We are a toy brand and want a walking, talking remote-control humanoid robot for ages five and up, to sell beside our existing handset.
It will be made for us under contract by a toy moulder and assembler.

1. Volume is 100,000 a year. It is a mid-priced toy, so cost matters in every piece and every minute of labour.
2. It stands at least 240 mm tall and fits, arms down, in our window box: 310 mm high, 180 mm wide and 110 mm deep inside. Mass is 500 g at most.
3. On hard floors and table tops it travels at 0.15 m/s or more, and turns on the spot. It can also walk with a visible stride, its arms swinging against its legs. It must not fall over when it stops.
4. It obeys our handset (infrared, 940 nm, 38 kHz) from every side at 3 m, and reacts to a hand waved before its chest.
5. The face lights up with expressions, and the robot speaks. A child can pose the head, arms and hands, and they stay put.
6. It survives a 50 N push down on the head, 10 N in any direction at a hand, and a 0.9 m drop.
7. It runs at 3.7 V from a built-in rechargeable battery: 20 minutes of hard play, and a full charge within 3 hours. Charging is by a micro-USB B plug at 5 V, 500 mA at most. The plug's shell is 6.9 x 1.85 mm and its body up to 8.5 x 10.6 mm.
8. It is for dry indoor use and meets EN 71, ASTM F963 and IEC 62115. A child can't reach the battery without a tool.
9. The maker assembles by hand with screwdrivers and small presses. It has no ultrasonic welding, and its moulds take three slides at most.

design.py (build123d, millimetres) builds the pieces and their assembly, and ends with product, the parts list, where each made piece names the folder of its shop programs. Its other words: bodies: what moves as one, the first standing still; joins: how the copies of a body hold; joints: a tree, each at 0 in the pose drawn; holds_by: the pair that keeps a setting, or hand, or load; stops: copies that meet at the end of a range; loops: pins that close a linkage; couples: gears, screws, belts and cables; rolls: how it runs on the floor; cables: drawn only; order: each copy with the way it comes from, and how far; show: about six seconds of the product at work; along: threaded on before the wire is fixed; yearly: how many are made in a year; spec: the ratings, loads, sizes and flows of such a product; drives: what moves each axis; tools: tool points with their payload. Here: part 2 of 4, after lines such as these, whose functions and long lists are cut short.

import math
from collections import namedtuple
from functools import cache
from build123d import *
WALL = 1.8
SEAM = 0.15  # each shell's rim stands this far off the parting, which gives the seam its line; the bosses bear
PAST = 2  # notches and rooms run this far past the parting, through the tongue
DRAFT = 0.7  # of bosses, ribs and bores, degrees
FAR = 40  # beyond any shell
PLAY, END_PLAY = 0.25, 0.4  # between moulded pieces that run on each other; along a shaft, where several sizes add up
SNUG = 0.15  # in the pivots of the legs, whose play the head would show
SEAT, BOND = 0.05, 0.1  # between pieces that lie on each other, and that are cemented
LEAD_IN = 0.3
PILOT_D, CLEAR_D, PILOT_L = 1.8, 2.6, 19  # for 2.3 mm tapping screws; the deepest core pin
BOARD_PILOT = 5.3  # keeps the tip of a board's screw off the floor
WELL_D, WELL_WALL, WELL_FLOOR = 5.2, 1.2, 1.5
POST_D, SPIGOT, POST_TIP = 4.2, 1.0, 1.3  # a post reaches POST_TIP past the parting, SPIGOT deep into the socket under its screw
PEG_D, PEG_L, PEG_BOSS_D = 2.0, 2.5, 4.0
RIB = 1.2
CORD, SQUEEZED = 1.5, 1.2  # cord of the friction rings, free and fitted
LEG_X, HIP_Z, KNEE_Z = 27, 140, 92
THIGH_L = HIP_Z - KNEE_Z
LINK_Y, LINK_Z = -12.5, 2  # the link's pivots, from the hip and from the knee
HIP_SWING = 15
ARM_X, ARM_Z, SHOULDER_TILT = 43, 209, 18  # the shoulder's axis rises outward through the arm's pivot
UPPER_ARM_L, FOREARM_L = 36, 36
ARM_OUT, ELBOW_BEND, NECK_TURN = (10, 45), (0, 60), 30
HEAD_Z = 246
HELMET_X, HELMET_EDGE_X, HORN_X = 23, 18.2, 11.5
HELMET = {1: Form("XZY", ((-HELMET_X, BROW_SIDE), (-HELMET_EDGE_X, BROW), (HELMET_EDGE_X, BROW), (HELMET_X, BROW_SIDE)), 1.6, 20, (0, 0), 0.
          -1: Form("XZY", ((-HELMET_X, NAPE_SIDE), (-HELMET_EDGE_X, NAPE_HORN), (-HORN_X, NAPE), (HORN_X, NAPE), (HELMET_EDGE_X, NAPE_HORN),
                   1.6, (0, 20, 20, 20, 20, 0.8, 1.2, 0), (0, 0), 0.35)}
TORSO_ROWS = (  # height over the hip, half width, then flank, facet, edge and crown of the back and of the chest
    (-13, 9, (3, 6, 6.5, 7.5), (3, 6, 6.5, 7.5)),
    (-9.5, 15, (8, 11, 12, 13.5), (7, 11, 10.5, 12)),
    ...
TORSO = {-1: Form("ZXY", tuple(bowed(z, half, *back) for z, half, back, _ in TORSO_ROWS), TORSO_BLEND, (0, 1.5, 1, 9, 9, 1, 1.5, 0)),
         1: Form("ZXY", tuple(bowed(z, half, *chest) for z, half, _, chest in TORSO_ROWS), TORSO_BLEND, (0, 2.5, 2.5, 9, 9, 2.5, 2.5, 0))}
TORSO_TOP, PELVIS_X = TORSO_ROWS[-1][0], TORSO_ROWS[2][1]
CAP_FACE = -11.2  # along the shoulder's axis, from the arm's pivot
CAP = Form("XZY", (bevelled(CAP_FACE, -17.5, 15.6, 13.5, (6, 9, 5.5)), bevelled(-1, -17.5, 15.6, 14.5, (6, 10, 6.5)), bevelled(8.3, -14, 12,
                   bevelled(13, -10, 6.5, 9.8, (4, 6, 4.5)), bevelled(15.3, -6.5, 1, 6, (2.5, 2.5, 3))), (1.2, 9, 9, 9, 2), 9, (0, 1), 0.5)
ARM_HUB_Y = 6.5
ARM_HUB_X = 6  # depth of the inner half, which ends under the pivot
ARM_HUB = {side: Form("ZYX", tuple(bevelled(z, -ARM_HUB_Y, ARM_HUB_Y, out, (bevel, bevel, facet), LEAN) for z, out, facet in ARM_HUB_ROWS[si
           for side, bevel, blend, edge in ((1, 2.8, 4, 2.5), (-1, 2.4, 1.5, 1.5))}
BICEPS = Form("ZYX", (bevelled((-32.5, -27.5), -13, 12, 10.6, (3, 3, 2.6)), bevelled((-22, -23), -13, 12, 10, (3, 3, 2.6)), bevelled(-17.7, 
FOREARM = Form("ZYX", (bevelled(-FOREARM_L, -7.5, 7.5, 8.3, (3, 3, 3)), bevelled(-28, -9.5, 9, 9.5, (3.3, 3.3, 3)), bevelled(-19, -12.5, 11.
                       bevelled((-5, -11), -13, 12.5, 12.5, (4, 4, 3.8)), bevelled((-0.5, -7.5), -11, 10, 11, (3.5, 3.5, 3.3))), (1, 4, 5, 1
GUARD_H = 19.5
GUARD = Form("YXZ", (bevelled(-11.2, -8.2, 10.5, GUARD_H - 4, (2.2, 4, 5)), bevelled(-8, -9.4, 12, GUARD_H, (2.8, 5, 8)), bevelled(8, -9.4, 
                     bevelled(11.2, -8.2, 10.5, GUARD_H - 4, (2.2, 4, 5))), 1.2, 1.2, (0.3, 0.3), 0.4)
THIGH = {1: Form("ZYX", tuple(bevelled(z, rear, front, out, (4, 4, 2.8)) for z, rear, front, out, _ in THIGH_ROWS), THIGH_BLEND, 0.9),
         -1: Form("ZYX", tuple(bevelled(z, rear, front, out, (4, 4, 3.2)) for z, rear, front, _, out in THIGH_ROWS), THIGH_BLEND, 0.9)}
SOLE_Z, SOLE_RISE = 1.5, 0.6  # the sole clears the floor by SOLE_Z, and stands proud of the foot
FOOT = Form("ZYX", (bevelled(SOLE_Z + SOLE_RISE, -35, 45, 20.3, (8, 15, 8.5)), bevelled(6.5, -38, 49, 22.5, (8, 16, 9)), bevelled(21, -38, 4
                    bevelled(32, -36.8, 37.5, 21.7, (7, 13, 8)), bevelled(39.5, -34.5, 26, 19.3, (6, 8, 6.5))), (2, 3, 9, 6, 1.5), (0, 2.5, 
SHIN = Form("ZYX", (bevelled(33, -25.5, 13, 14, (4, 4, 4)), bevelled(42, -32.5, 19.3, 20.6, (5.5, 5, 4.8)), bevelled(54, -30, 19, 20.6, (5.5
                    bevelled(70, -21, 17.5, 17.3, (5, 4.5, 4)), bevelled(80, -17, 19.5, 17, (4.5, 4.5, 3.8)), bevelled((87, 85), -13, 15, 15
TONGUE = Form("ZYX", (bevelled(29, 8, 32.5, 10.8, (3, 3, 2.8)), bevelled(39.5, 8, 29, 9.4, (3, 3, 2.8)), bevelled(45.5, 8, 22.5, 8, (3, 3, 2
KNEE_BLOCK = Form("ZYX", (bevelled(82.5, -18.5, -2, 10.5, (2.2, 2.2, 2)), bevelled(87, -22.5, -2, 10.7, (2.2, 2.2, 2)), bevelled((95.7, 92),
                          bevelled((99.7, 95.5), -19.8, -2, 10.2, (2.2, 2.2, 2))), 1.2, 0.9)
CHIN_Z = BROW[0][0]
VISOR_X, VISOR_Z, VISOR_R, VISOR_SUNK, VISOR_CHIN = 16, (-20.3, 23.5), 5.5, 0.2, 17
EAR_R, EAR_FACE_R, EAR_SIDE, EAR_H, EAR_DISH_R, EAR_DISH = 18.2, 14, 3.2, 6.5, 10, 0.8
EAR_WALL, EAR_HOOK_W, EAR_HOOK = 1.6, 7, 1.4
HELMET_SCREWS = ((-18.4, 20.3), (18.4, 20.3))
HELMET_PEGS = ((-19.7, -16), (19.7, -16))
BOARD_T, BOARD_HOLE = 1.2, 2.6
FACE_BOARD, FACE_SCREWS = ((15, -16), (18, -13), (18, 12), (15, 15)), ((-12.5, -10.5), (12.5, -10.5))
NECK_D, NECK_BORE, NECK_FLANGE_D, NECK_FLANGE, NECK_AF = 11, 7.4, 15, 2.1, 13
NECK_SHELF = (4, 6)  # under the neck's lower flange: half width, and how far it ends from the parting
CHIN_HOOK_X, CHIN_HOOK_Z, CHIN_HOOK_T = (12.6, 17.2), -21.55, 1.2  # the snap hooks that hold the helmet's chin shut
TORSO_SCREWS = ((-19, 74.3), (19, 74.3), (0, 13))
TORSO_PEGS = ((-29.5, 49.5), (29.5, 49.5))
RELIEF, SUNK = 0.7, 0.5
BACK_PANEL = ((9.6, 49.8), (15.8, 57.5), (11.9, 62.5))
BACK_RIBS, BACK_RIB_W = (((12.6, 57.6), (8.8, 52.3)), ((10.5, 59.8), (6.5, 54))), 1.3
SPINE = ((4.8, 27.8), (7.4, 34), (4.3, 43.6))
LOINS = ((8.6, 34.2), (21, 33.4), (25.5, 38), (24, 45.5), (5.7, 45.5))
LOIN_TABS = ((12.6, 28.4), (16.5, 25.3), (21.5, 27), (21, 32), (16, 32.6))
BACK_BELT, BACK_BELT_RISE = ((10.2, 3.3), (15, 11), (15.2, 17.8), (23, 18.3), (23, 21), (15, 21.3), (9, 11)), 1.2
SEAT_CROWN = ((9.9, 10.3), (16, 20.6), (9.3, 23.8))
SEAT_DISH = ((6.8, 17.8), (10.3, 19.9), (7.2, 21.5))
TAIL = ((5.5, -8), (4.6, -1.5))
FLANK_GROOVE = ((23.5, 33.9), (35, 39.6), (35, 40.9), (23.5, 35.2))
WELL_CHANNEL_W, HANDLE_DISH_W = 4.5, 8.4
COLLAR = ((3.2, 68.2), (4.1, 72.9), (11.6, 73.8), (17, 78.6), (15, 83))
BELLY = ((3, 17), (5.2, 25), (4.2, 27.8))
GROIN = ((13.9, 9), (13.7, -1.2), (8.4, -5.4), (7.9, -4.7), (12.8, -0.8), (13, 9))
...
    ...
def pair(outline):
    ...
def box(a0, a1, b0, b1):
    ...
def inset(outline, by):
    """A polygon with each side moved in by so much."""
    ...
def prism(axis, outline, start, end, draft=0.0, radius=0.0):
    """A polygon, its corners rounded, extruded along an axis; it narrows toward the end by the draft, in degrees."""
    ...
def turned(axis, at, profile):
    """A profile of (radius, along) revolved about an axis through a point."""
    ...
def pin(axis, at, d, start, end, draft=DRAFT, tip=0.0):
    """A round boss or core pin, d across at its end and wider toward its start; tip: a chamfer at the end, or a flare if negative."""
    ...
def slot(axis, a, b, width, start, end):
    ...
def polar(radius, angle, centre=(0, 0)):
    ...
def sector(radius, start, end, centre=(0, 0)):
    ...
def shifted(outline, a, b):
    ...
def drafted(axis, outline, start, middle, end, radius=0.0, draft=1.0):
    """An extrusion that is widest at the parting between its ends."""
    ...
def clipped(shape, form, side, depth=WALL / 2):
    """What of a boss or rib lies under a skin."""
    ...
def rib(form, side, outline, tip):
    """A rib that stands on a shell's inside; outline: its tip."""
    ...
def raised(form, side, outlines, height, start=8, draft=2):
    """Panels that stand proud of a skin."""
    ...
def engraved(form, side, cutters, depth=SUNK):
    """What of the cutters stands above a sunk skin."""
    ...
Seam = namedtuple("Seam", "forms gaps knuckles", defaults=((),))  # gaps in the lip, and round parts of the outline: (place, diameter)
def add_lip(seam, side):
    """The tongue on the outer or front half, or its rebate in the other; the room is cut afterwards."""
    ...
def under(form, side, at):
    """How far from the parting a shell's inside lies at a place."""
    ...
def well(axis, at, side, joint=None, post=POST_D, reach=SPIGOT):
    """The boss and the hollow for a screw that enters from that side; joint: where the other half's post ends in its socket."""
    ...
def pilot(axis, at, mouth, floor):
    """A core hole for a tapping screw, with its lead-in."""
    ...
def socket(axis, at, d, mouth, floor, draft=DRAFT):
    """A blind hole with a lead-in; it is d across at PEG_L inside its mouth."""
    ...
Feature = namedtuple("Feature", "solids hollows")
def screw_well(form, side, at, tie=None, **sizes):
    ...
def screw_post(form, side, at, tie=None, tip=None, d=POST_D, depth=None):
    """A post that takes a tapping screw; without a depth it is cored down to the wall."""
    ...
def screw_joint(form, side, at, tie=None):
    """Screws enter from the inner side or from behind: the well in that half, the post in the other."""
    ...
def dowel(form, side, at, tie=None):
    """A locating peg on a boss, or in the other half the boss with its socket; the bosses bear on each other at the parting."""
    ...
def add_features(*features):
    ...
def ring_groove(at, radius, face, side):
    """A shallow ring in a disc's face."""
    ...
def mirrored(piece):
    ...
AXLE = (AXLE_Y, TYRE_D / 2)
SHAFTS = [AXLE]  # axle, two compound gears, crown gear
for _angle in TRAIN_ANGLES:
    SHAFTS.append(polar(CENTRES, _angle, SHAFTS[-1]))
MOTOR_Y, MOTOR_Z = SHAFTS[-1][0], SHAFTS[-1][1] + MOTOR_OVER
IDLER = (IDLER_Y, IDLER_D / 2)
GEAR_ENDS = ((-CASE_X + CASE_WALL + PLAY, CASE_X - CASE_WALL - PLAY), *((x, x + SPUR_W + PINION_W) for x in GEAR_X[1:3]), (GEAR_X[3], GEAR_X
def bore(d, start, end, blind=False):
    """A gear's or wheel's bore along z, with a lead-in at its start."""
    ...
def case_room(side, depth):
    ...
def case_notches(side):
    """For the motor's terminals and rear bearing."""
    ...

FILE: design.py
def gear_case(side):
    """Half a gear case: it holds the motor by its flats and its nose, and carries the gear pins and the axle."""
    inside, floor = side * (CASE_X - CASE_WALL), side * (CASE_X - CASE_WALL / 2)
    with BuildPart() as case:
        add(prism("X", CASE, 0, side * CASE_X, DRAFT, 3))
        add([case_room(side, CASE_WALL), *case_notches(side)], mode=Mode.SUBTRACT)
        add(prism("X", box(MOTOR_Y - MOTOR_D / 2 - 3.5, MOTOR_Y + MOTOR_D / 2 + 1, MOTOR_Z - RIB - 0.2, MOTOR_Z), floor, 0, DRAFT))  # shelf under the motor
        add(pin("Z", (0, MOTOR_Y), MOTOR_BOSS[0] + 0.1, MOTOR_Z - 2, MOTOR_Z + 1, 0), mode=Mode.SUBTRACT)
        for at, ends in zip(SHAFTS[1:], GEAR_ENDS[1:]):
            tip = ends[1] + END_PLAY - PLAY / 2 if side > 0 else ends[0] - PLAY / 2
            add(pin("X", at, GEAR_HUB_D, floor, tip))
            add(socket("X", at, AXLE_D + 0.02, tip, side * (CASE_PIN_L / 2 + PIN_ROOM), 0), mode=Mode.SUBTRACT)
        add(pin("X", AXLE, RUN_BORE, side * (CASE_X + 1), inside - side * 0.01, 0, -LEAD_IN), mode=Mode.SUBTRACT)
        for at in CASE_SCREWS:
            if side > 0:
                add(pin("X", at, POST_D, floor, -POST_TIP, tip=LEAD_IN))
                add(pilot("X", at, -POST_TIP, inside), mode=Mode.SUBTRACT)
            else:
                add(pin("X", at, WELL_D + 2 * WELL_WALL, floor, SPIGOT - POST_TIP, tip=LEAD_IN))
                add(well("X", at, side)[1], mode=Mode.SUBTRACT)
        add([pin("X", at, CASE_PEG_D, floor, side * (CASE_X + PEG_L), tip=LEAD_IN) for at in CASE_PEGS])
    return case.part


def make_gear_case():
    return gear_case(1)


def make_gear_case_lid():
    return gear_case(-1)


# ================================================================ Boots and thighs; side 1 is the outer half of the right leg
KNEE = (0, KNEE_Z)
LOWER_LINK = (LINK_Y, KNEE_Z + LINK_Z)
BOOT_SEAM = Seam((FOOT, SHIN, TONGUE, KNEE_BLOCK), tuple((polar(reach, tie, at), d) for (at, _, tie), reach, d in zip(BOOT_SCREWS, (6, 5.5, 4), (4.5, 4.5, 6.5))), ((KNEE, 2 * KNEE_R),))


def disc_pocket(side, depth):
    return pin("X", KNEE, 2 * (DISC_R + 2 * PLAY + depth), side * FAR, side * (KNEE_X - depth), 1.5)


def boot_body(side, depth):
    """Foot, shin, tongue, knee block, knuckle and ankle disc, less the pocket for the thigh's knee disc."""
    start = -side * PAST if depth else side * SEAM
    with BuildPart(mode=Mode.PRIVATE) as body:
        add([*(skin(form, depth, side) for form in (FOOT, SHIN, TONGUE, KNEE_BLOCK)),
             pin("X", KNEE, 2 * (KNEE_R - depth), start, side * (KNEE_X + 0.5)),
             pin("X", (ANKLE_Y, ANKLE_Z), 2 * (ANKLE_R - depth), side * 12, side * (ANKLE_X[side] - depth), 2, 1.6 - depth / 2),
             *([prism("X", inset(KNEE_THROAT, depth - WALL), start, side * (KNEE_X + 0.5), DRAFT)] if depth else [])])
        add(disc_pocket(side, depth), mode=Mode.SUBTRACT)
    return body.part


def boot_notches(side):
    """Wheel and idler windows in the sole, the link's slot and the wires' notch at the knee."""
    return [prism("X", box(AXLE_Y - 10.2, AXLE_Y + 10.2, -1, 7), -side * PAST, side * (WHEEL_X + WHEEL_W + 0.7), DRAFT),
            prism("X", box(IDLER_Y - 9, IDLER_Y + 9, -1, 7), -side * PAST, side * (IDLER_W / 2 + 0.6), DRAFT),
            prism("X", box(LINK_Y - 6.3, LINK_Y + 8.5, KNEE_Z + 1, KNEE_Z + 12), -side * PAST, side * (LINK_W / 2 + 0.4), DRAFT),
            prism("X", box(*WIRE_NOTCH[:2], KNEE_Z + 4.5, KNEE_Z + 12), -side * PAST, side * WIRE_NOTCH[2], DRAFT)]


@cache
def boot(side):
    ankle, hub, eye = (ANKLE_Y, ANKLE_Z), side * (IDLER_W / 2 + PLAY), side * (LINK_W + END_PLAY) / 2
    walls = {at: ANKLE_X[side] - WALL if math.dist(at, ankle) < ANKLE_R - WALL else under(SHIN, side, at) for at in CASE_PEGS}
    case_seats = Feature([pin("X", at, CASE_PEG_D + 2 * RIB + 0.1, side * (wall + 0.8), side * (CASE_X + SEAT)) for at, wall in walls.items()],
                         [socket("X", at, CASE_PEG_D + SEAT, side * (CASE_X + SEAT), side * (wall - 0.6)) for at, wall in walls.items()])
    idler_seat = Feature(clipped(pin("X", IDLER, POST_D, side * FAR, hub), FOOT, side), [socket("X", IDLER, AXLE_D + 0.02, hub, side * (IDLER_PIN_L / 2 + PIN_ROOM), 0)])
    shoulder = pin("X", LOWER_LINK, LINK_POST_D + 2 * RIB, side * (KNEE_X + 0.8), eye) - disc_pocket(side, WALL / 2)
    if side > 0:
        link_pivot = Feature([shoulder, pin("X", LOWER_LINK, LINK_POST_D - 0.1, eye + 1, -eye - PEG_L, tip=LEAD_IN)], [socket("X", LOWER_LINK, PILOT_D, -eye - PEG_L, KNEE_X - WALL)])
    else:
        link_pivot = Feature([shoulder], [socket("X", LOWER_LINK, LINK_POST_D, eye, WALL - KNEE_X)])
    journal = PIVOT_D + 0.6 if side > 0 else WELL_D + 2 * WELL_WALL + 0.1
    with BuildPart() as half:
        add(boot_body(side, 0))
        add(clipped(prism("X", WELT, -side, side * FAR, 1), FOOT, side, -WELT_RISE))
        add(clipped(prism("X", SOLE, -side, side * FAR, 1), FOOT, side, -SOLE_RISE))  # sole and toe cap
        add(prism("X", SKID, side * (SEAM + 0.05), side * SKID_X, 1))
        add_lip(BOOT_SEAM, side)
        add([boot_body(side, WALL), *boot_notches(side), *(ring_groove(ankle, r, side * ANKLE_X[side], side) for r in ANKLE_RINGS),
             pin("X", KNEE, journal + SNUG, side * (KNEE_X - WALL - 0.2), side * (KNEE_X + 0.01), 0, -LEAD_IN)], mode=Mode.SUBTRACT)
        add_features(*(screw_joint(form, side, at, tie) for at, form, tie in BOOT_SCREWS), dowel(SHIN, side, BOOT_PEG), case_seats, idler_seat, link_pivot)
    return half.part


def make_leg_link():
    """From its upper eye; an I section."""
    eyes = (((0, 0), LINK_PIN_D), ((0, -THIGH_L), LINK_POST_D + 0.1))
    with BuildPart() as link:
        add(drafted("X", LINK, -LINK_W / 2, 0, LINK_W / 2, 2.5))
        for side in (1, -1):
            pocket = prism("X", inset(LINK, LINK_RIM), side * LINK_W, side * LINK_WEB / 2, 1, 1.2)
            add(pocket.cut(*(pin("X", at, 2 * d + 2.5, 0, side * FAR, 0) for at, d in eyes)), mode=Mode.SUBTRACT)
        for at, d in eyes:
            r = (d + SNUG) / 2
            add(turned("X", at, [(0, -LINK_W), (r + LEAD_IN, -LINK_W), (r + LEAD_IN, -LINK_W / 2), (r, LEAD_IN - LINK_W / 2), (r, LINK_W / 2 - LEAD_IN), (r + LEAD_IN, LINK_W / 2), (0, LINK_W)]), mode=Mode.SUBTRACT)
    return link.part


THIGH_KNEE = (0, -THIGH_L)
THIGH_SEAM = Seam((THIGH[1],), ())


def thigh_body(side, depth):
    with BuildPart(mode=Mode.PRIVATE) as body:
        add(skin(THIGH[side], depth, side))
        add(pin("X", THIGH_KNEE, 2 * (DISC_R - depth - 0.15), side * 5, side * (DISC_X - depth), 1, 1.8 - depth / 2))
    return body.part


def thigh_notches(side):
    """Room for the boot's knuckle, and the slots that the link swings in."""
    front, low, high = HIP_NOTCH
    link = side * (LINK_W / 2 + 0.45)
    return [pin("X", THIGH_KNEE, 2 * DISC_R + 1, -side * PAST, side * (KNEE_X + PLAY), 1),
            prism("X", box(-FAR / 2, -6, -THIGH_L + 5, KNEE_SLOT_Z), -side * PAST, link, DRAFT),
            *([prism("X", box(-FAR / 2, front, low, high), -side * PAST, link, DRAFT)] if side > 0 else [])]


def hip_stub(origin, play=0.0):
    """The hip shaft's end, with its three flats; origin: where x counts from."""
    start, end, half = PELVIS_X - 1 - origin, HIP_END - origin, (HIP_SQUARE + play) / 2
    return pin("X", (0, 0), HIP_STUB_D + play, start, end, 0.55, 2 * LEAD_IN * (not play)) & prism("X", box(-half, half, -HIP_D, half), start, end, 0.55)


@cache
def thigh(side):
    form, floor, hub = THIGH[side], side * (DISC_X - WALL / 2), pin("X", (0, 0), HIP_BOSS_D, side * FAR, HIP_BOSS_X[side])
    if side > 0:
        knee = Feature([pin("X", THIGH_KNEE, PIVOT_D + 0.2, floor, KNEE_JOINT, tip=LEAD_IN), pin("X", THIGH_KNEE, KNEE_ROOT_D, floor, KNEE_X + END_PLAY)], [pilot("X", THIGH_KNEE, KNEE_JOINT, DISC_X - WALL)])
        hip = Feature(clipped(hub, form, side), [hip_stub(LEG_X, 0.1), pin("X", (0, 0), CLEAR_D, FAR / 2, 0, 0), pin("X", PAD_PEG, PEG_D + SEAT, 8, FAR, 0)])
    else:
        knee = Feature([pin("X", THIGH_KNEE, WELL_D + 2 * WELL_WALL, floor, KNEE_JOINT + SPIGOT, tip=LEAD_IN)], [well("X", THIGH_KNEE, side, KNEE_JOINT, PIVOT_D + 0.2)[1]])
        braces = [solid for outline in pair(box(*HIP_RIB_Y, *HIP_RIB_Z)) for solid in rib(form, side, outline, HIP_RIB_X)]
        hub -= prism("X", box(-FAR / 2, -HIP_D / 2 + 0.2, -FAR / 2, FAR / 2), 1, HIP_RIB_X, DRAFT)  # the link passes behind it
        hip = Feature(clipped(hub, form, side) + braces,
                      [hip_stub(LEG_X, 0.1), prism("X", box(-FAR / 2, HIP_NOTCH[0], HIP_NOTCH[1], FAR / 2), -FAR / 2, 1, DRAFT)])  # the link's pin swings in the notch
    with BuildPart() as half:
        add([thigh_body(side, 0), *(raised(form, side, [THIGH_PANEL], RELIEF) if side < 0 else [])])
        add_lip(THIGH_SEAM, side)
        add([thigh_body(side, WALL), *thigh_notches(side), ring_groove(THIGH_KNEE, DISC_DISH_R, side * DISC_X, side)], mode=Mode.SUBTRACT)
        add_features(knee, hip, screw_joint(form, side, THIGH_SCREW), dowel(form, side, THIGH_PEG))
    return half.part


@cache
def make_right_thigh_pad():
    form = THIGH[1]
    with BuildPart() as pad:
        add(clipped(prism("X", inset(PAD, -0.9), 5, 19, 7, 2), form, 1, -PAD_T))
        add(skin(form, -SEAT), mode=Mode.SUBTRACT)
        add(engraved(form, 1, [*(slot("X", a, b, 1.4, 10, FAR) for a, b in PAD_GROOVES), prism("X", PAD_NOTCH, 8, FAR)], RELIEF - PAD_T), mode=Mode.SUBTRACT)
        wall = under(form, 1, PAD_PEG)
        add(pin("X", PAD_PEG, PEG_D - 0.1, wall + WALL + 1, wall - 1, tip=LEAD_IN))
        add(turned("X", (0, 0), [(0, 0), (CLEAR_D / 2, 0), (CLEAR_D / 2, PAD_SCREW_X), (WELL_D / 2, PAD_SCREW_X), (WELL_D / 2 + 0.2, FAR / 2), (0, FAR / 2)]), mode=Mode.SUBTRACT)
    return pad.part


def make_right_boot_outer():
    return boot(1)


def make_right_boot_inner():
    return boot(-1)


def make_left_boot_outer():
    return mirrored(boot(1))


def make_left_boot_inner():
    return mirrored(boot(-1))


def make_right_thigh_outer():
    return thigh(1)


def make_right_thigh_inner():
    return thigh(-1)


def make_left_thigh_outer():
    return mirrored(thigh(1))


def make_left_thigh_inner():
    return mirrored(thigh(-1))


def make_left_thigh_pad():
    return mirrored(make_right_thigh_pad())


# ================================================================ Arms; side 1 is the outer half of the right arm, or a cap's front
ELBOW = (0, -UPPER_ARM_L)
CAP_WALL_X, CAP_BORE = CAP_FACE + BEARING_L, CLUTCH_D + 2 * SQUEEZED  # the inside of the cap's thick wall, and its bore
RAISE = tuple(math.radians(angle - SHOULDER_TILT) for angle in ARM_OUT)  # the arm's range, seen from the cap
CAP_SEAM = Seam((CAP,), (((CAP_FACE, -4), 2 * 15), ((CAP_FACE, CAP_LEDGE_Z[1]), 14), (CAP_PEG, PEG_BOSS_D + 1)))
BICEPS_SEAM = Seam((BICEPS,), (((0, BICEPS_RIB_Z[0]), 19), ((0, BICEPS_RIB_Z[1]), 16)))
FOREARM_SEAM = Seam((FOREARM,), (((0, -FOREARM_L), WRIST_FLANGE_D + 1),), (((0, 0), 2 * ELBOW_R),))


def cap_notches(side):
    """The bore that squeezes the clutch ring."""
    return [pin("X", (0, 0), CAP_BORE, CAP_FACE - 1, CAP_WALL_X + 0.6, 0), prism("Y", CAP_MOUTH, -side * PAST, side * 16, DRAFT)]


def cap_wall():
    """The thick wall round the shaft. Its foot stops the arm's inner flank, and its ledge the tongue above the arm's pivot."""
    low, heel, (under_ledge, over_ledge) = CAP_MOUTH[0][1] - 0.5, -12.5, CAP_LEDGE_Z
    flank = lambda z: (z * math.tan(-RAISE[0]) - ARM_HUB_X / math.cos(RAISE[0]) - SEAT, z)
    tongue = lambda z: (SEAM / math.cos(RAISE[1]) - z * math.tan(RAISE[1]) - 2 * SEAT, z)
    return (CAP_FACE, low), flank(low), (CAP_WALL_X, heel), (CAP_WALL_X, under_ledge), tongue(under_ledge), tongue(over_ledge), (CAP_FACE, over_ledge)


@cache
def cap(side):
    """Half a shoulder cap; x runs along the shoulder's axis from the arm's pivot."""
    if side > 0:
        pivot = screw_post(CAP, side, (0, 0), tip=CAP_JOINT, d=PIVOT_D - 0.3)
        seat = clipped(pin("Y", (0, 0), RING_SEAT_D, FAR, ARM_HUB_Y + SQUEEZED - 0.1), CAP, side)
    else:
        pivot, seat = screw_well(CAP, side, (0, 0), joint=CAP_JOINT, post=PIVOT_D - 0.3, reach=-CAP_JOINT - ARM_HUB_Y), []
    tie = rib(CAP, side, box(CAP_WALL_X - 1, -2, -CAP_WEB / 2, CAP_WEB / 2), side * (SHAFT_FLANGE_D / 2 + 0.6))
    with BuildPart() as half:
        add(skin(CAP, 0, side))
        add_lip(CAP_SEAM, side)
        add(skin(CAP, WALL, side), mode=Mode.SUBTRACT)
        add(rib(CAP, side, cap_wall(), side * SEAM))
        add(cap_notches(side), mode=Mode.SUBTRACT)
        add_features(pivot, Feature(seat + tie, []), dowel(CAP, side, CAP_PEG))
    return half.part


def upper_arm_body(side, depth):
    return skin(ARM_HUB[side], depth, side) + skin(BICEPS, depth, side)


def upper_arm_notches(side):
    """Room for the forearm's knuckle."""
    cheek = side * (ELBOW_X + (PLAY if side > 0 else 0))
    return [pin("X", ELBOW, 2 * (ELBOW_R + 0.6), -side * PAST, cheek, 1), prism("X", shifted(ELBOW_THROAT, *ELBOW), -side * PAST, cheek, DRAFT)]


def eye_bores():
    return [pin("Y", (0, 0), PIVOT_D + PLAY, way * FAR, way * (ARM_HUB_Y - EYE_T - 0.6), 0) for way in (1, -1)]


def eyes():
    """The outer half's walls, thickened, reach past the parting and close round the pivot."""
    inside = ARM_HUB_Y - EYE_T
    plates = [prism("X", outline, SEAM + 0.2, -EYE_R - 1, 0.55) for outline in pair(box(inside + 0.02, ARM_HUB_Y - 0.02, -EYE_R - 1, EYE_R + 1))]
    pads = [solid for outline in pair(box(inside, ARM_HUB_Y, *EYE_PAD_Z)) for solid in rib(ARM_HUB[1], 1, outline, SEAM)]
    return Feature([*pads, *(plate & pin("Y", (0, 0), 2 * EYE_R, -FAR, FAR, 0) for plate in plates)], eye_bores())


@cache
def upper_arm(side):
    dish_r, dish = CHEEK_DISH
    face, inside = side * CHEEK_X, side * ELBOW_X
    if side > 0:
        ring = ELBOW_X + SQUEEZED
        pivots = [eyes(), Feature([pin("X", ELBOW, PIVOT_D - 0.3, ring + 1, ELBOW_JOINT, tip=LEAD_IN)], [pilot("X", ELBOW, ELBOW_JOINT, ring)])]
        recesses = [pin("X", ELBOW, RING_SEAT_D, inside, ring)]
    else:
        lug = prism("X", sector(ELBOW_LUG_R, ELBOW_LUG_AT - ELBOW_LUG / 2, ELBOW_LUG_AT + ELBOW_LUG / 2, ELBOW), inside - 1, inside + WALL)
        pivots = [Feature([pin("X", ELBOW, WELL_D + 2 * WELL_WALL, inside - 1, ELBOW_JOINT + SPIGOT, tip=LEAD_IN), lug], [well("X", ELBOW, side, ELBOW_JOINT, PIVOT_D - 0.3)[1]])]
        recesses = []
    with BuildPart() as half:
        add([upper_arm_body(side, 0), pin("X", ELBOW, 2 * CHEEK_R, side * 5, face, 1, 0.9), prism("X", shifted(CHEEK_WEB, *ELBOW), side * 5, side * CHEEK_WEB_X, 1)])
        add_lip(BICEPS_SEAM, side)
        add(upper_arm_body(side, WALL), mode=Mode.SUBTRACT)
        add([solid for outline in pair(box(*BICEPS_RIB_Y, *BICEPS_RIB_Z)) for solid in rib(BICEPS, side, outline, side * (SEAM + 0.2))])
        add([*upper_arm_notches(side), *recesses, pin("X", ELBOW, 2 * dish_r, face + side, face - side * dish, 20)], mode=Mode.SUBTRACT)
        add(prism("X", shifted(CHEEK_ROOT, *ELBOW), side * (CHEEK_WEB_X - WALL / 2), side * (ELBOW_X + PLAY), 3))
        add_features(*pivots, screw_joint(BICEPS, side, BICEPS_SCREW), screw_joint(ARM_HUB[side], side, HUB_SCREW, 270))
    return half.part


def forearm_body(side, depth):
    """With the elbow's knuckle, less the pocket for the upper arm's cheek."""
    with BuildPart(mode=Mode.PRIVATE) as body:
        add([skin(FOREARM, depth, side), pin("X", (0, 0), 2 * (ELBOW_R - depth), -side * PAST if depth else side * SEAM, side * (ELBOW_X + 0.4)),
             *([prism("X", inset(FOREARM_THROAT, depth - WALL), -side * PAST, side * (ELBOW_X + 0.4), DRAFT)] if depth else [])])
        add(pin("X", (0, 0), 2 * (CHEEK_R + 0.55 + depth), side * FAR, side * (ELBOW_X - depth), 1.5), mode=Mode.SUBTRACT)
    return body.part


def forearm_notches(side):
    return [pin("Z", (0, 0), WRIST_D + PLAY, -FOREARM_L - 1, -FOREARM_L + WALL + 0.8, 0)]


def lug_way(start):
    """The window in the inner half that the elbow's stop lug swings in."""
    return prism("X", sector(ELBOW_LUG_R + END_PLAY, ELBOW_LUG_AT - ELBOW_LUG / 2 - ELBOW_BEND[1], ELBOW_LUG_AT + ELBOW_LUG / 2 - ELBOW_BEND[0]), start, WALL + 0.2 - ELBOW_X)


@cache
def forearm(side):
    wall = (side * (ELBOW_X - WALL - 0.2), side * (ELBOW_X + 0.01))
    holes = [pin("X", (0, 0), (PIVOT_D if side > 0 else WELL_D + 2 * WELL_WALL + 0.1) + PLAY, *wall, 0, -0.2)]
    if side < 0:
        holes.append(lug_way(wall[1]))
    with BuildPart() as half:
        add(forearm_body(side, 0))
        add_lip(FOREARM_SEAM, side)
        add([forearm_body(side, WALL), *forearm_notches(side), *holes], mode=Mode.SUBTRACT)
        add_features(screw_joint(FOREARM, side, FOREARM_SCREW), dowel(FOREARM, side, FOREARM_PEG))
    return half.part


def guard_hem():
    return prism("Y", shifted(GUARD_HEM, 0, GUARD_H), -FAR / 2, FAR / 2)


def make_hand_guard():
    """A hood over the back of the hand, from its lower rim."""
    with BuildPart() as guard:
        add(skin(GUARD))
        add([skin(GUARD, WALL), guard_hem(), pin("Z", (0, 0), WRIST_FLANGE_D + PLAY, GUARD_H + 1, GUARD_H - 5)], mode=Mode.SUBTRACT)
        add([prism("Z", box(GUARD_SLOT_X, FAR / 2, y - GUARD_SLOT_W / 2, y + GUARD_SLOT_W / 2), GUARD_H, GUARD_SLOT_Z, 1, 0.5) for y in GUARD_SLOTS], mode=Mode.SUBTRACT)
    return guard.part


BETWEEN_FINGERS = (-FINGERS_Y / 2, 0, FINGERS_Y / 2)


def palm_core():
    return prism("X", PALM_POCKET, -FAR, PALM_FLOOR_X, 0.55, 1)


def finger_slits():
    tip, inner = FINGERS[4]
    return [prism("Z", box(tip - 1, FINGER_ROOT_X, y - FINGER_GAP / 2 - 0.02, y + FINGER_GAP / 2 + 0.02), inner - 5, inner + 0.3, 0.6) for y in BETWEEN_FINGERS]

@cache
def make_right_fist():
    """Palm, curled fingers and thumb, on a flanged stem that turns in the forearm."""
    neck, flange, collar, hood = WRIST_D / 2, WRIST_FLANGE_D / 2, WRIST_COLLAR_D / 2, -WALL - SEAT
    with BuildPart() as fist:
        with BuildSketch(Plane.XZ):
            Polygon((0, PALM[0][1] - 1), (collar, PALM[0][1] - 1), (collar, hood - 0.8), (collar - 0.6, hood), (flange, hood), (flange, -PLAY), (neck, -PLAY), (neck, WRIST_FLANGE_Z), (flange, WRIST_FLANGE_Z),
                    (flange, WRIST_FLANGE_Z + FLANGE_T - LEAD_IN), (flange - LEAD_IN, WRIST_FLANGE_Z + FLANGE_T), (0, WRIST_FLANGE_Z + FLANGE_T), align=None)
        revolve(axis=Axis.Z)
        add([drafted("Y", PALM, -PALM_Y, 0, PALM_Y, 1), drafted("Y", FINGERS, -FINGERS_Y, 0, FINGERS_Y, 1.5), prism("Y", THUMB, *THUMB_Y, 3, 1.2)])
        add([pin("Y", *KNUCKLE, side * (FINGERS_Y - 1), side * (FINGERS_Y + 0.6), tip=LEAD_IN) for side in (1, -1)])
        add([palm_core(), *finger_slits(), *(prism("Y", FINGER_CREASE, y - FINGER_GAP / 2, y + FINGER_GAP / 2) for y in BETWEEN_FINGERS)], mode=Mode.SUBTRACT)
        add([pin("Z", (0, 0), WRIST_BORE, FAR / 4, PALM[0][1]), *(pin("Y", at, FINGER_JOINT_D, -FAR, FAR, 0) for at in FINGER_JOINTS)], mode=Mode.SUBTRACT)
    return fist.part


CLUTCH_X = CAP_FACE + BEARING_L / 2


def make_shoulder_shaft():
    """The crank with its ball, a flange and a journal in the torso, the dark collar, then the cap's journal with the clutch ring's groove, and its flange; x runs along its axis from the arm's pivot."""
    journal, flange, collar, land, root = SHAFT_D / 2, SHAFT_FLANGE_D / 2, COLLAR_D / 2, (CAP_BORE - PLAY) / 2, CLUTCH_D / 2
    inner, outer, groove = TORSO_FACE - BEARING_L - PLAY, CAP_WALL_X + PLAY, (CLUTCH_X - CLUTCH_GROOVE / 2, CLUTCH_X + CLUTCH_GROOVE / 2)
    steps = ((journal, CRANK_X + 1, inner - SHAFT_FLANGE), (flange, inner - SHAFT_FLANGE, inner), (journal, inner, TORSO_FACE + 0.15), (collar, TORSO_FACE + 0.15, CAP_FACE - SEAT),
             (land, CAP_FACE - SEAT, groove[0]), (root, *groove), (land, groove[1], outer), (flange, outer, outer + SHAFT_FLANGE - LEAD_IN))
    with BuildPart() as shaft:
        add(turned("X", (0, 0), [(0, CRANK_X + 1), *((r, x) for r, *ends in steps for x in ends), (flange - LEAD_IN, outer + SHAFT_FLANGE), (0, outer + SHAFT_FLANGE)]))
        add(prism("X", CRANK, CRANK_X, CRANK_X + CRANK_T, 0, 2))
        add(pin("X", (0, -CRANK_L), BALL_NECK, CRANK_X + 1, CRANK_BALL_X, 7))
        with Locations((CRANK_BALL_X, 0, -CRANK_L)):
            Sphere(BALL_D / 2)
        add(pin("X", (0, 0), SHAFT_BORE - 0.5, 0, CRANK_X + CRANK_T - 0.6), mode=Mode.SUBTRACT)
    return shaft.part


def make_right_cap_front():
    return cap(1)


def make_right_cap_rear():
    return cap(-1)


def make_left_cap_front():
    return mirrored(cap(1))


def make_left_cap_rear():
    return mirrored(cap(-1))


def make_right_upper_arm_outer():
    return upper_arm(1)


def make_right_upper_arm_inner():
    return upper_arm(-1)


def make_left_upper_arm_outer():
    return mirrored(upper_arm(1))


def make_left_upper_arm_inner():
    return mirrored(upper_arm(-1))


def make_right_forearm_outer():
    return forearm(1)


def make_right_forearm_inner():
    return forearm(-1)


def make_left_forearm_outer():
    return mirrored(forearm(1))


def make_left_forearm_inner():
    return mirrored(forearm(-1))


def make_left_fist():
    return mirrored(make_right_fist())


# ================================================================ Torso, from the hips' axis; side 1 is the front
SHOULDER = Pos(ARM_X, 0, ARM_Z - HIP_Z) * Rot(0, -SHOULDER_TILT, 0)
STOP_Y = (STOP_Z + RIB) * math.tan(math.radians(HIP_SWING)) + LEVER_W / 2 / math.cos(math.radians(HIP_SWING))  # where a hip lever meets its stop rib
NECK_FOOT = HIP_Z + TORSO_TOP - WALL - 2 * PLAY - HEAD_Z  # top of the neck's lower flange, from the ears' axis
PORTS = tuple(((k - 1) * PORT_PITCH, PORT_Z) for k in range(3))
BEARING_AT = (SHOULDER * Pos(TORSO_FACE, 0, 0)).position
TORSO_SEAM = Seam((TORSO[1],), (((0, TORSO_TOP - RIB), NECK_FLANGE_D + 2), *(((side * x, z), d) for side in (1, -1) for x, z, d in (
    (sum(HIP_BEARING_X) / 2, TORSO_ROWS[0][0] + RIB, 4), (PELVIS_X - RIB, 0, HIP_D + 2), (BEARING_AT.X, BEARING_AT.Z, 2 * BEARING_PAD + 2), (TORSO_SCREWS[1][0], TORSO_TOP - RIB, 5)))))


def key_outline(key, grown=0.0):
    return inset(shifted(both(KEY_SHAPE[key]), 0, KEY_Z[key]), -grown)


def link_slit(start, end):
    return slot("X", (LINK_Y, LINK_Z), (2, LINK_Z), SLEEVE_D + 0.1, start, end)


def either_side(solids):
    return [*solids, *(solid.mirror(Plane.YZ) for solid in solids)]


def torso_notches(side):
    """Half bearings for hips and shoulders, the neck's hexagon, and behind the slots for the pelvis frame."""
    hip = pin("X", (0, 0), HIP_D + PLAY, PELVIS_X - WALL - 1, PELVIS_X + 1, 0)
    shoulder = SHOULDER * pin("X", (0, 0), SHAFT_D + PLAY, TORSO_FACE - BEARING_L - 1, TORSO_FACE + 1, 0)
    return [*either_side([hip, shoulder, *([link_slit(SLIT_PAD[0] - 0.5, PELVIS_X + 1)] if side < 0 else [])]), prism("Z", neck_key(2 * SEAT), TORSO_TOP - WALL - 1, TORSO_TOP + 1)]


def bearing_pads(side):
    """Thicken the flanks round the shoulder shafts."""
    corners = [(SHOULDER * Pos(x, 0, z)).position for x, z in box(TORSO_FACE - BEARING_L, TORSO_FACE, -BEARING_PAD, BEARING_PAD)]
    return [solid for outline in pair(tuple((p.X, p.Z) for p in corners)) for solid in rib(TORSO[side], side, outline, side * SEAM)]


def neck_key(play=0.0):
    return tuple(polar((NECK_AF + play) / math.sqrt(3), 60 * k) for k in range(6))


def torso_fittings(side):
    """What both halves have: the screws, the pegs, the ribs that stop the hip levers and that carry their shafts, and the shelf under the neck."""
    form = TORSO[side]
    stop = inset(box(LEVER_X - 0.6, PELVIS_X - 0.6, STOP_Z, STOP_Z + RIB), -0.12)
    stops = Feature([solid for outline in pair(stop) for solid in clipped(prism("Y", outline, side * (STOP_Y + 10), side * STOP_Y, DRAFT), form, side)], [])
    span = (HIP_START - 0.1, HIP_BEARING_X[1] + 0.5)
    bearings = Feature([solid for outline in pair(box(*HIP_BEARING_X, TORSO_ROWS[0][0], HIP_BEARING_TOP)) for solid in rib(form, side, outline, side * SEAM)],
                       either_side([pin("X", (0, 0), HIP_D + PLAY, *span, 0), *([link_slit(*span)] if side < 0 else [])]))
    top = NECK_FOOT + HEAD_Z - HIP_Z - NECK_FLANGE - PLAY
    shelf = Feature(rib(form, side, box(-NECK_SHELF[0], NECK_SHELF[0], top - RIB, top), side * NECK_SHELF[1]), [])
    return [*(screw_joint(form, side, at, tie) for at, tie in zip(TORSO_SCREWS, (90, 90, None))), *(dowel(form, side, at) for at in TORSO_PEGS), stops, bearings, shelf]


def handle_sockets():
    return [pin("Y", (side * HANDLE_X, HANDLE_Z), HANDLE_FOOT_D + 0.3, -FAR, HANDLE_SEAT, 2) for side in (1, -1)]


def handle_spots(more=0.0):
    """The spot faces inside the back; more widens and deepens them."""
    seat = HANDLE_SEAT + WELL_FLOOR
    return [pin("Y", (side * HANDLE_X, HANDLE_Z), HANDLE_SPOT_D + more, seat + HANDLE_PAD, seat - more, 2) for side in (1, -1)]


def usb_opening():
    return prism("Y", box(USB_X - USB_OPENING[0] / 2, USB_X + USB_OPENING[0] / 2, USB_Z - USB_OPENING[1] / 2, USB_Z + USB_OPENING[1] / 2), -25, -15, DRAFT, 1.2)


def flank_grooves(side):
    return [prism("Y", outline, side * 22, side * 2.5, 0.6) for outline in pair(FLANK_GROOVE)]


def make_torso_rear():
    form, side = TORSO[-1], -1
    handle = Feature([solid for x in (HANDLE_X, -HANDLE_X) for solid in clipped(pin("Y", (x, HANDLE_Z), HANDLE_FOOT_D + 0.3 + 2 * RIB, -FAR, HANDLE_SEAT + WELL_FLOOR), form, side)],
                     [*handle_sockets(), *handle_spots(), *(pin("Y", (x, HANDLE_Z), CLEAR_D, HANDLE_SEAT - 1, HANDLE_SEAT + WELL_FLOOR + 1, 0) for x in (HANDLE_X, -HANDLE_X))])
    board = CHARGE_Y - BOARD_T
    flat = prism("Y", shifted(box(-USB_FLAT[0] / 2, USB_FLAT[0] / 2, -USB_FLAT[1] / 2, USB_FLAT[1] / 2), USB_X, USB_Z), USB_FLAT_Y - 3, USB_FLAT_Y, DRAFT, 1)
    charge = Feature(clipped(pin("Y", CHARGE_PEG, PEG_BOSS_D - 0.6, -FAR, board), form, side) + [pin("Y", CHARGE_PEG, PEG_D - 0.2, board - 1, CHARGE_Y + 0.6, tip=LEAD_IN)],
                     [usb_opening(), flat, pin("Y", (USB_X, LAMP_Z), LAMP_HOLE, -25, -15, 0)])
    bed = Feature([solid for x in CELL_RIBS for solid in rib(form, side, box(x - RIB / 2, x + RIB / 2, CELL_Z - 17, CELL_Z + 14), CELL_Y - CELL_SWELL)], [])
    posts = [*(screw_post(form, side, at, tip=board, depth=BOARD_PILOT) for at in CHARGE_SCREWS), *(screw_post(form, side, at, tip=HOLDER_Y, depth=HOLDER_PILOT) for at in HOLDER_SCREWS),
             screw_post(form, side, FRAME_SCREW, tip=FRAME_TAB_Y[0], depth=BOARD_PILOT)]
    panel = prism("Y", both(BACK_PANEL), -FAR, -12, 1).cut(*(slot("Y", (s * a[0], a[1]), (s * b[0], b[1]), BACK_RIB_W, -FAR - 1, -11) for a, b in BACK_RIBS for s in (1, -1)))
    channels = [prism("Y", box(x - WELL_CHANNEL_W / 2, x + WELL_CHANNEL_W / 2, z, TORSO_TOP + 2), -22, -5, DRAFT) for x, z in TORSO_SCREWS[:2]]
    dishes = [panel, prism("Y", both(SPINE), -28, -12, 1), slot("Y", (-HANDLE_X, HANDLE_Z), (HANDLE_X, HANDLE_Z), HANDLE_DISH_W, -FAR, -12), *channels, *flank_grooves(side)]
    with BuildPart() as half:
        add(skin(form, 0, side))
        add(raised(form, side, [*pair(LOINS), *pair(LOIN_TABS), both(TAIL), both(SEAT_CROWN)], RELIEF))
        add(raised(form, side, [both(BACK_BELT)], BACK_BELT_RISE, draft=1))
        add([*engraved(form, side, dishes), *engraved(form, side, [prism("Y", both(SEAT_DISH), -FAR, -12, 1)], SUNK - RELIEF)], mode=Mode.SUBTRACT)
        add([pin("Y", (x, HANDLE_Z), HANDLE_FOOT_D, HANDLE_SEAT + HANDLE_PAD, HANDLE_SEAT, HANDLE_PAD_DRAFT) for x in (HANDLE_X, -HANDLE_X)])
        add_lip(TORSO_SEAM, side)
        add(skin(form, WALL, side), mode=Mode.SUBTRACT)
        add([*bearing_pads(side), *(solid for outline in pair(box(*SLIT_PAD)) for solid in rib(form, side, outline, SLIT_PAD_Y))])
        add(torso_notches(side), mode=Mode.SUBTRACT)
        add_features(*torso_fittings(side), handle, charge, bed, *posts)
    return half.part


KEY_STOP = KEY_Y + KEY_FLANGE + KEY_FLOAT


def port_bar(width):
    return box(-PORT_PITCH, PORT_PITCH, PORT_Z - width / 2, PORT_Z + width / 2)


def chest_openings(play, keys):
    return [*(pin("Y", at, d + play, 30, 15) for at, d in zip(PORTS, PORT_D)), prism("Y", port_bar(PORT_BAR_W + PLAY + play), 28, 18, DRAFT), *(prism("Y", key_outline(key, PLAY + 0.1), 27, KEY_Y, DRAFT, 0.8) for key in keys)]


def make_torso_front():
    form, side = TORSO[1], 1
    guides = Feature([solid for key in KEY_Z for solid in rib(form, side, key_outline(key, PLAY + RIB), KEY_STOP)],
                     [*chest_openings(0.1, KEY_Z), *(prism("Y", key_outline(key, RIB + PLAY + 0.1), KEY_Y, KEY_STOP) for key in KEY_Z), *(pin("Y", at, PEG_D + SEAT, 30, 10, 0) for at in (*CHEST_PEGS, *BELT_PEGS))])
    keepers = Feature([solid for outline in pair(box(FRAME_RIB_X - 0.4, HIP_BEARING_X[0] + 0.4, HIP_BEARING_TOP - RIB - 0.2, HIP_BEARING_TOP - 0.2)) for solid in rib(form, side, outline, FRAME_FRONT + SEAT)], [])
    posts = [screw_post(form, side, at, tip=MAIN_Y + BOARD_T, depth=depth) for at, depth in zip(MAIN_SCREWS, (BOARD_PILOT, BOARD_PILOT, None))]
    with BuildPart() as half:
        add(skin(form, 0, side))
        add(raised(form, side, [*pair(RIBS_FRONT), both(BELLY)], RELIEF))
        add(engraved(form, side, [prism("Y", both(COLLAR), 24, 5, 1), *(prism("Y", outline, 18, 8, DRAFT) for outline in pair(GROIN)), *flank_grooves(side)]), mode=Mode.SUBTRACT)
        add_lip(TORSO_SEAM, side)
        add(skin(form, WALL, side), mode=Mode.SUBTRACT)
        add(bearing_pads(side))
        add(torso_notches(side), mode=Mode.SUBTRACT)
        add_features(*torso_fittings(side), guides, keepers, *posts)
    return half.part


def trim(outline, thickness, panels, pegs, hollows=()):
    """A cover that lies on the torso's front, with raised panels, and pegs that pass through the wall."""
    form = TORSO[1]
    with BuildPart() as cover:
        add(raised(form, 1, [inset(outline, -0.2)], thickness, 5, 1))
        add(panels)
        add([skin(form, -BOND), *hollows], mode=Mode.SUBTRACT)
        add([pin("Y", at, PEG_D - 0.1, under(form, 1, at) + WALL + 0.8, under(form, 1, at) - 0.8, tip=LEAD_IN) for at in pegs])
    return cover.part


def make_chest_plate():
    panels = raised(TORSO[1], 1, pair(PECTORAL), CHEST_T + RELIEF) + clipped(pin("Y", PORTS[1], CHEST_RING_D, 20, 27, 2), TORSO[1], 1, -CHEST_T - RELIEF)
    return trim(both(CHEST_PLATE), CHEST_T, panels, CHEST_PEGS, chest_openings(0.2, ["mode"]))


def make_belt_trim():
    panels = raised(TORSO[1], 1, [both(BUCKLE)], BELT_T + RELIEF) + raised(TORSO[1], 1, [both(BELT_SHIELD)], BELT_T + RELIEF + SUNK)
    return trim(both(BELT), BELT_T, panels, BELT_PEGS)


def make_port_surround():
    """Three black tubes on a bar that lies against the chest's inside. They reach down to the board and the receiver, so that no light crosses between them."""
    board_face = MAIN_Y + BOARD_T + SEAT
    feet = ((SHROUD_D, board_face), (PORT_D[1] + 0.2, board_face + RECEIVER[2] + SEAT), (SHROUD_D, board_face))
    with BuildPart() as surround:
        add(slot("Y", PORTS[0], PORTS[2], PORT_D[1] + 1.6, PORT_Y[0], 30) & skin(TORSO[1], WALL + SEAT))
        add([pin("Y", at, d, PORT_Y[0] + 0.5, PORT_Y[1] - 0.4 * abs(k - 1), tip=LEAD_IN) for k, (at, d) in enumerate(zip(PORTS, PORT_D))])
        add([prism("Y", port_bar(PORT_BAR_W + 0.1), PORT_Y[0] + 0.5, PORT_BAR_Y, DRAFT), *(pin("Y", at, d, PORT_Y[0] + 0.2, end) for at, (d, end) in zip(PORTS, feet))])
        add([*(pin("Y", at, PORT_BORE, MAIN_Y, PORT_Y[1] + 0.1, 0.55) for at in PORTS), pin("Y", PORTS[1], PIPE_FLANGE_D + PLAY, MAIN_Y, PIPE_FLANGE_Y[1])], mode=Mode.SUBTRACT)
    return surround.part


def make_light_pipe():
    """Fills the middle port, and leads light from every side of the chest down to the receiver; from its foot."""
    foot, shoulder = PIPE_FLANGE_Y
    with BuildPart() as pipe:
        Cylinder(PIPE_FLANGE_D / 2, shoulder - foot, align=(Align.CENTER, Align.CENTER, Align.MIN))
        add(pin("Z", (0, 0), PORT_BORE - BOND, 0.5, PORT_Y[1] - foot, 0.55, LEAD_IN))
    return pipe.part


def key(name):
    """A push key on its flange, which rests on the switch."""
    with BuildPart() as cap_:
        with BuildSketch():
            Polygon(*inset(both(KEY_SHAPE[name]), -RIB), align=None)
        extrude(amount=KEY_FLANGE)
        add(prism("Z", both(KEY_SHAPE[name]), KEY_FLANGE / 2, KEY_TOP[name] - KEY_Y, DRAFT, 0.8))
        chamfer(cap_.faces().sort_by(Axis.Z)[-1].edges(), 0.4)
        add(pin("Z", (0, 0), PEG_D + 0.3, -1, KEY_TOP[name] - KEY_Y - WALL), mode=Mode.SUBTRACT)
    return cap_.part


def make_mode_key():
    return key("mode")


def make_power_key():
    return key("power")


def make_handle():
    """From the middle between its feet, which are screwed from inside."""
    reach = HANDLE_Y - HANDLE_SEAT
    with BuildPart() as handle:
        with BuildLine() as path:
            FilletPolyline((-HANDLE_X, -1), (-HANDLE_X, reach), (HANDLE_X, reach), (HANDLE_X, -1), radius=HANDLE_BEND)
        with BuildSketch(Plane(path.line @ 0, z_dir=path.line % 0)):
            Circle(HANDLE_D / 2)
        sweep()
        for x in (HANDLE_X, -HANDLE_X):
            add(turned("Y", (x, 0), [(0, 0), (HANDLE_FOOT_D / 2 - LEAD_IN, 0), (HANDLE_FOOT_D / 2, -LEAD_IN), (HANDLE_FOOT_D / 2, 2 - HANDLE_FOOT), (HANDLE_D / 2 - 0.2, -HANDLE_FOOT), (0, -HANDLE_FOOT)]))
            add(pilot("Y", (x, 0), 0, -HANDLE_FOOT - 1), mode=Mode.SUBTRACT)
    return handle.part


# ---- The linkage
LEVER_SIDE = ((LEVER_X, -LEVER_HUB_R - 1), (LEVER_X, LEVER_BEND[0]), (FORK_X, LEVER_BEND[1]), (FORK_X, LEVER_TOP + 1))  # its inner face, seen from behind
CRANK_BALL = (SHOULDER * Pos(CRANK_BALL_X, 0, -CRANK_L)).position
FRAME_TOP = ROCKER_Z - ROCKER_T / 2 - SEAT


def make_hip_lever():
    """A hip shaft that turns on the steel axle, with the lever that works the rocker by a window and the arm by a fork. The motor's wires lie in the groove under it."""
    face, half, window = LEVER_X + LEVER_T, BALL_D / 2 + 0.1, ROCKER_BALL_D / 2 + 0.1
    groove = box(-WIRE_GROOVE_W / 2, WIRE_GROOVE_W / 2, -HIP_D, -WIRE_GROOVE_R - 0.1)
    opening = box(-window, window, ROCKER_Z - window - PLAY, ROCKER_Z + window + 1)
    with BuildPart() as lever:
        add(prism("Y", (*LEVER_SIDE, *((x + LEVER_T, z - 1.2) for x, z in LEVER_SIDE[::-1])), -LEVER_W, LEVER_W))
        add(prism("X", both(((LEVER_W / 2, 0), (LEVER_W / 2, LEVER_BEND[0]), (half + 2.3, LEVER_BEND[1] + 3), (half + 2.3, LEVER_TOP - 1.5), (half + 1.3, LEVER_TOP))), LEVER_X - 0.1, FORK_X + LEVER_T + 1, DRAFT), mode=Mode.INTERSECT)
        add(pin("X", (0, 0), 2 * LEVER_HUB_R, LEVER_X, face))
        add(prism("Y", ((face + 0.3, 0), (LEVER_X + 0.9, -LEVER_HUB_R - 1), (face + 0.3, -LEVER_HUB_R - 1)), -LEVER_W, LEVER_W), mode=Mode.SUBTRACT)  # clears the pelvis
        add([*(pin("X", (0, 0), HIP_D - SEAT, LEVER_X + 1, end, tip=tip) for end, tip in ((HIP_START, 0.2), (PELVIS_X + 0.4, 0))), hip_stub(0)])
        add(pin("X", (0, 0), HIP_AXLE_D + SEAT, HIP_START - 0.1, HIP_AXLE_L / 2 + PLAY, 0.55), mode=Mode.SUBTRACT)
        add([pilot("X", (0, 0), HIP_END, HIP_AXLE_L / 2), *(prism("X", groove, LEVER_X + LEAD_IN, end, -0.55) for end in (HIP_START - 1, HIP_END + 1))], mode=Mode.SUBTRACT)
        add([prism("X", opening, LEVER_X - 1, face + 2), prism("X", inset(opening, -0.6), LEVER_X - 0.1, LEVER_X + 0.6, 45),
             prism("X", box(-half, half, CRANK_BALL.Z - half - PLAY, LEVER_TOP + 1), FORK_X - 1, FORK_X + LEVER_T + 1)], mode=Mode.SUBTRACT)
    return lever.part


def make_rocker():
    """Its webs run at full depth into the balls, which are cored."""
    with BuildPart() as rocker:
        Cylinder(ROCKER_HUB_D / 2, ROCKER_T)
        for side in (1, -1):
            web_ = (*((side * x, y) for x, y in ROCKER_WEB), *((side * x, -y) for x, y in ROCKER_WEB[::-1]))
            add(drafted("Z", web_, -ROCKER_T / 2, 0, ROCKER_T / 2))
            with Locations((side * ROCKER_ARM, 0, 0)):
                Sphere(ROCKER_BALL_D / 2)
                Hole(ROCKER_CORE_D / 2)
        add(bore(POST_D + PLAY, -ROCKER_T / 2, ROCKER_T / 2), mode=Mode.SUBTRACT)
    return rocker.part


FRAME_CHEEK = ((LINK_Y + 1, LINK_Z), (-4, FRAME_TOP + 0.5), (6, FRAME_TOP + 0.5), (6, 0), (1, FRAME_LOW - 0.9), (-2, FRAME_LOW - 0.9))  # from the side


def axle_holes():
    return [pin("X", (0, 0), HIP_AXLE_D + SEAT, side * FAR, side * (FRAME_RIB_X - 0.3), 0) for side in (1, -1)]


def make_pelvis_frame():
    """A sleeve round the links' pin, the blocks that close its slots, and two cheeks that carry the hips' axle and a bridge for the rocker. It is screwed to the back by a tab."""
    low, inner, (tab, tab_end) = LINK_Z - FRAME_T / 2, FRAME_RIB_X + 0.2, FRAME_TAB
    with BuildPart() as frame:
        add(drafted("Z", box(-FRAME_X, FRAME_X, LINK_Y, FRAME_FRONT), FRAME_LOW, LINK_Z, FRAME_TOP, draft=DRAFT) & prism("X", FRAME_CHEEK, -FAR, FAR))
        add([prism("Z", box(-inner - 0.1, inner + 0.1, -FAR / 2, FAR / 4), FRAME_LOW - 1, FRAME_TOP - WALL, DRAFT), *axle_holes()], mode=Mode.SUBTRACT)
        add(prism("Z", box(WALL - PELVIS_X - 0.3, PELVIS_X - WALL + 0.3, LINK_Y, FRAME_WEB_Y), low, low + FRAME_T))
        for side in (1, -1):
            add(drafted("Z", box(*sorted((side * (PELVIS_X - WALL), side * (PELVIS_X - PLAY))), LINK_Y, -LEVER_HUB_R - PLAY), LINK_Z - SLEEVE_D / 2 + SEAT, LINK_Z, LINK_Z + SLEEVE_D / 2 - SEAT))
        add(prism("Z", box(-tab, tab, FRAME_TAB_Y[0] - 0.07, FRAME_WEB_Y), LINK_Z, tab_end, DRAFT))
        add(slot("Y", FRAME_SCREW, (0, tab_end - 1), CLEAR_D, LINK_Y, 0), mode=Mode.SUBTRACT)
        add(pin("X", (LINK_Y, LINK_Z), SLEEVE_D, -SLEEVE_X, SLEEVE_X, 0))
        add(pin("X", (LINK_Y, LINK_Z), LINK_PIN_D, -FAR, FAR, 0), mode=Mode.SUBTRACT)
        add(pin("Z", (0, 0), POST_D - 0.1, FRAME_TOP - 1, ROCKER_TOP, tip=0.2))
        add(pilot("Z", (0, 0), ROCKER_TOP, FRAME_TOP - WALL - 1), mode=Mode.SUBTRACT)
    return frame.part


ROCKER_TOP = ROCKER_Z + ROCKER_T / 2 + END_PLAY - SEAT
FRAME_TAB_Y = (FRAME_WEB_Y - 0.1 - FRAME_TAB_T, FRAME_WEB_Y - 0.1)  # the tab's faces at its screw
CELL_POCKET = inset(box(-CELL_W / 2, CELL_W / 2, CELL_Z - CELL_L / 2, CELL_Z + CELL_L / 2), -END_PLAY)


def make_cell_holder():
    """A tray that boxes the cell in against the back, with a gap for its leads; before it, a fence round the wires' loops."""
    front = HOLDER_Y + HOLDER_T
    with BuildPart() as holder:
        add(drafted("Y", inset(CELL_POCKET, -HOLDER_WALL), CELL_Y, HOLDER_Y + HOLDER_T / 2, FENCE_Y, 2, DRAFT))
        add([prism("Y", CELL_POCKET, HOLDER_Y, CELL_Y - 1, -DRAFT, 0.8), prism("Y", CELL_POCKET, front, FENCE_Y + 1, -DRAFT, 0.8),
             prism("Y", box(-FAR, FAR, FENCE_Z, TORSO_TOP), front, FENCE_Y + 1, -DRAFT),
             prism("Y", box(CELL_LEADS[0] - 1.5, CELL_LEADS[1] + 1.5, CELL_Z, TORSO_TOP), HOLDER_Y, CELL_Y - 1, -DRAFT)], mode=Mode.SUBTRACT)
        add(slot("Y", *HOLDER_SCREWS, HOLDER_LUG_W, HOLDER_Y, front))
        add([pin("Y", at, CLEAR_D, HOLDER_Y - 1, front + 1, 0) for at in HOLDER_SCREWS], mode=Mode.SUBTRACT)
    return holder.part


def make_cell_tape():
    with BuildPart() as tape:
        with BuildSketch():
            RectangleRounded(CELL_L - 12, CELL_W - 6, 2)
        extrude(amount=TAPE_T)
    return tape.part


def board(outline, holes):
    """A bare circuit board; holes: (x, y, d)."""
    with BuildPart() as bare:
        with BuildSketch():
            Polygon(*outline, align=None)
            for x, y, d in holes:
                with Locations((x, y)):
                    Circle(d / 2, mode=Mode.SUBTRACT)
        extrude(amount=BOARD_T)
    return bare.part


# Each board as seen from its parts' side, about the middle port, the USB socket and the ears' axis
MAIN_OUTLINE, MAIN_HOLES = shifted(both(MAIN_BOARD), 0, -PORT_Z), tuple((-x, z - PORT_Z, BOARD_HOLE) for x, z in MAIN_SCREWS)
CHARGE_OUTLINE = shifted(CHARGE_BOARD, -USB_X, -USB_Z)
CHARGE_HOLES = (*((*at, BOARD_HOLE) for at in shifted(CHARGE_SCREWS, -USB_X, -USB_Z)), (*shifted([CHARGE_PEG], -USB_X, -USB_Z)[0], PEG_D))
FACE_OUTLINE, FACE_HOLES = both(FACE_BOARD), tuple((*at, BOARD_HOLE) for at in FACE_SCREWS)


def make_main_board():
    return board(MAIN_OUTLINE, MAIN_HOLES)


def make_charge_board():
    return board(CHARGE_OUTLINE, CHARGE_HOLES)


def make_face_board():
    return board(FACE_OUTLINE, FACE_HOLES)


# ================================================================ Head, from the ears' axis; side 1 is the front
NECK_TOP = CHIN_Z + WALL + 0.1 + SQUEEZED  # underside of the neck's upper flange
HELMET_SEAM = Seam((HELMET[1],), (((0, CHIN_Z), NECK_FLANGE_D + 1), *(((side * x, z), d) for side in (1, -1) for x, z, d in (
    (sum(CHIN_HOOK_X) / 2, CHIN_Z + RIB, 8), (HELMET_X - RIB, HELMET_SCREWS[1][1], 9), (HELMET_X - RIB, HELMET_PEGS[1][1], 5)))))


def helmet_notches(side):
    """The neck's bearing, and the slots that take the ears' hooks and pass light to them."""
    slots = [prism("Y", box(*sorted((s * (HELMET_X - WALL - 0.9), s * (HELMET_X + 1))), -EAR_HOOK_W / 2 - 0.35, EAR_HOOK_W / 2 + 0.35), -side * PAST, side * (EAR_R - 0.3), DRAFT) for s in (1, -1)]
    return [pin("Z", (0, 0), NECK_D + PLAY, CHIN_Z - 1, CHIN_Z + WALL + 1, 0), *slots]


def visor_window(grown):
    return prism("Y", inset(box(-VISOR_X, VISOR_X, *VISOR_Z), -grown), 4, 30, DRAFT, VISOR_R + grown)


def helmet_fittings(side):
    form = HELMET[side]
    return [*(screw_joint(form, side, at, tie if side > 0 else None) for at, tie in zip(HELMET_SCREWS, (180, 0))), *(dowel(form, side, at, tie) for at, tie in zip(HELMET_PEGS, (180, 0)))]
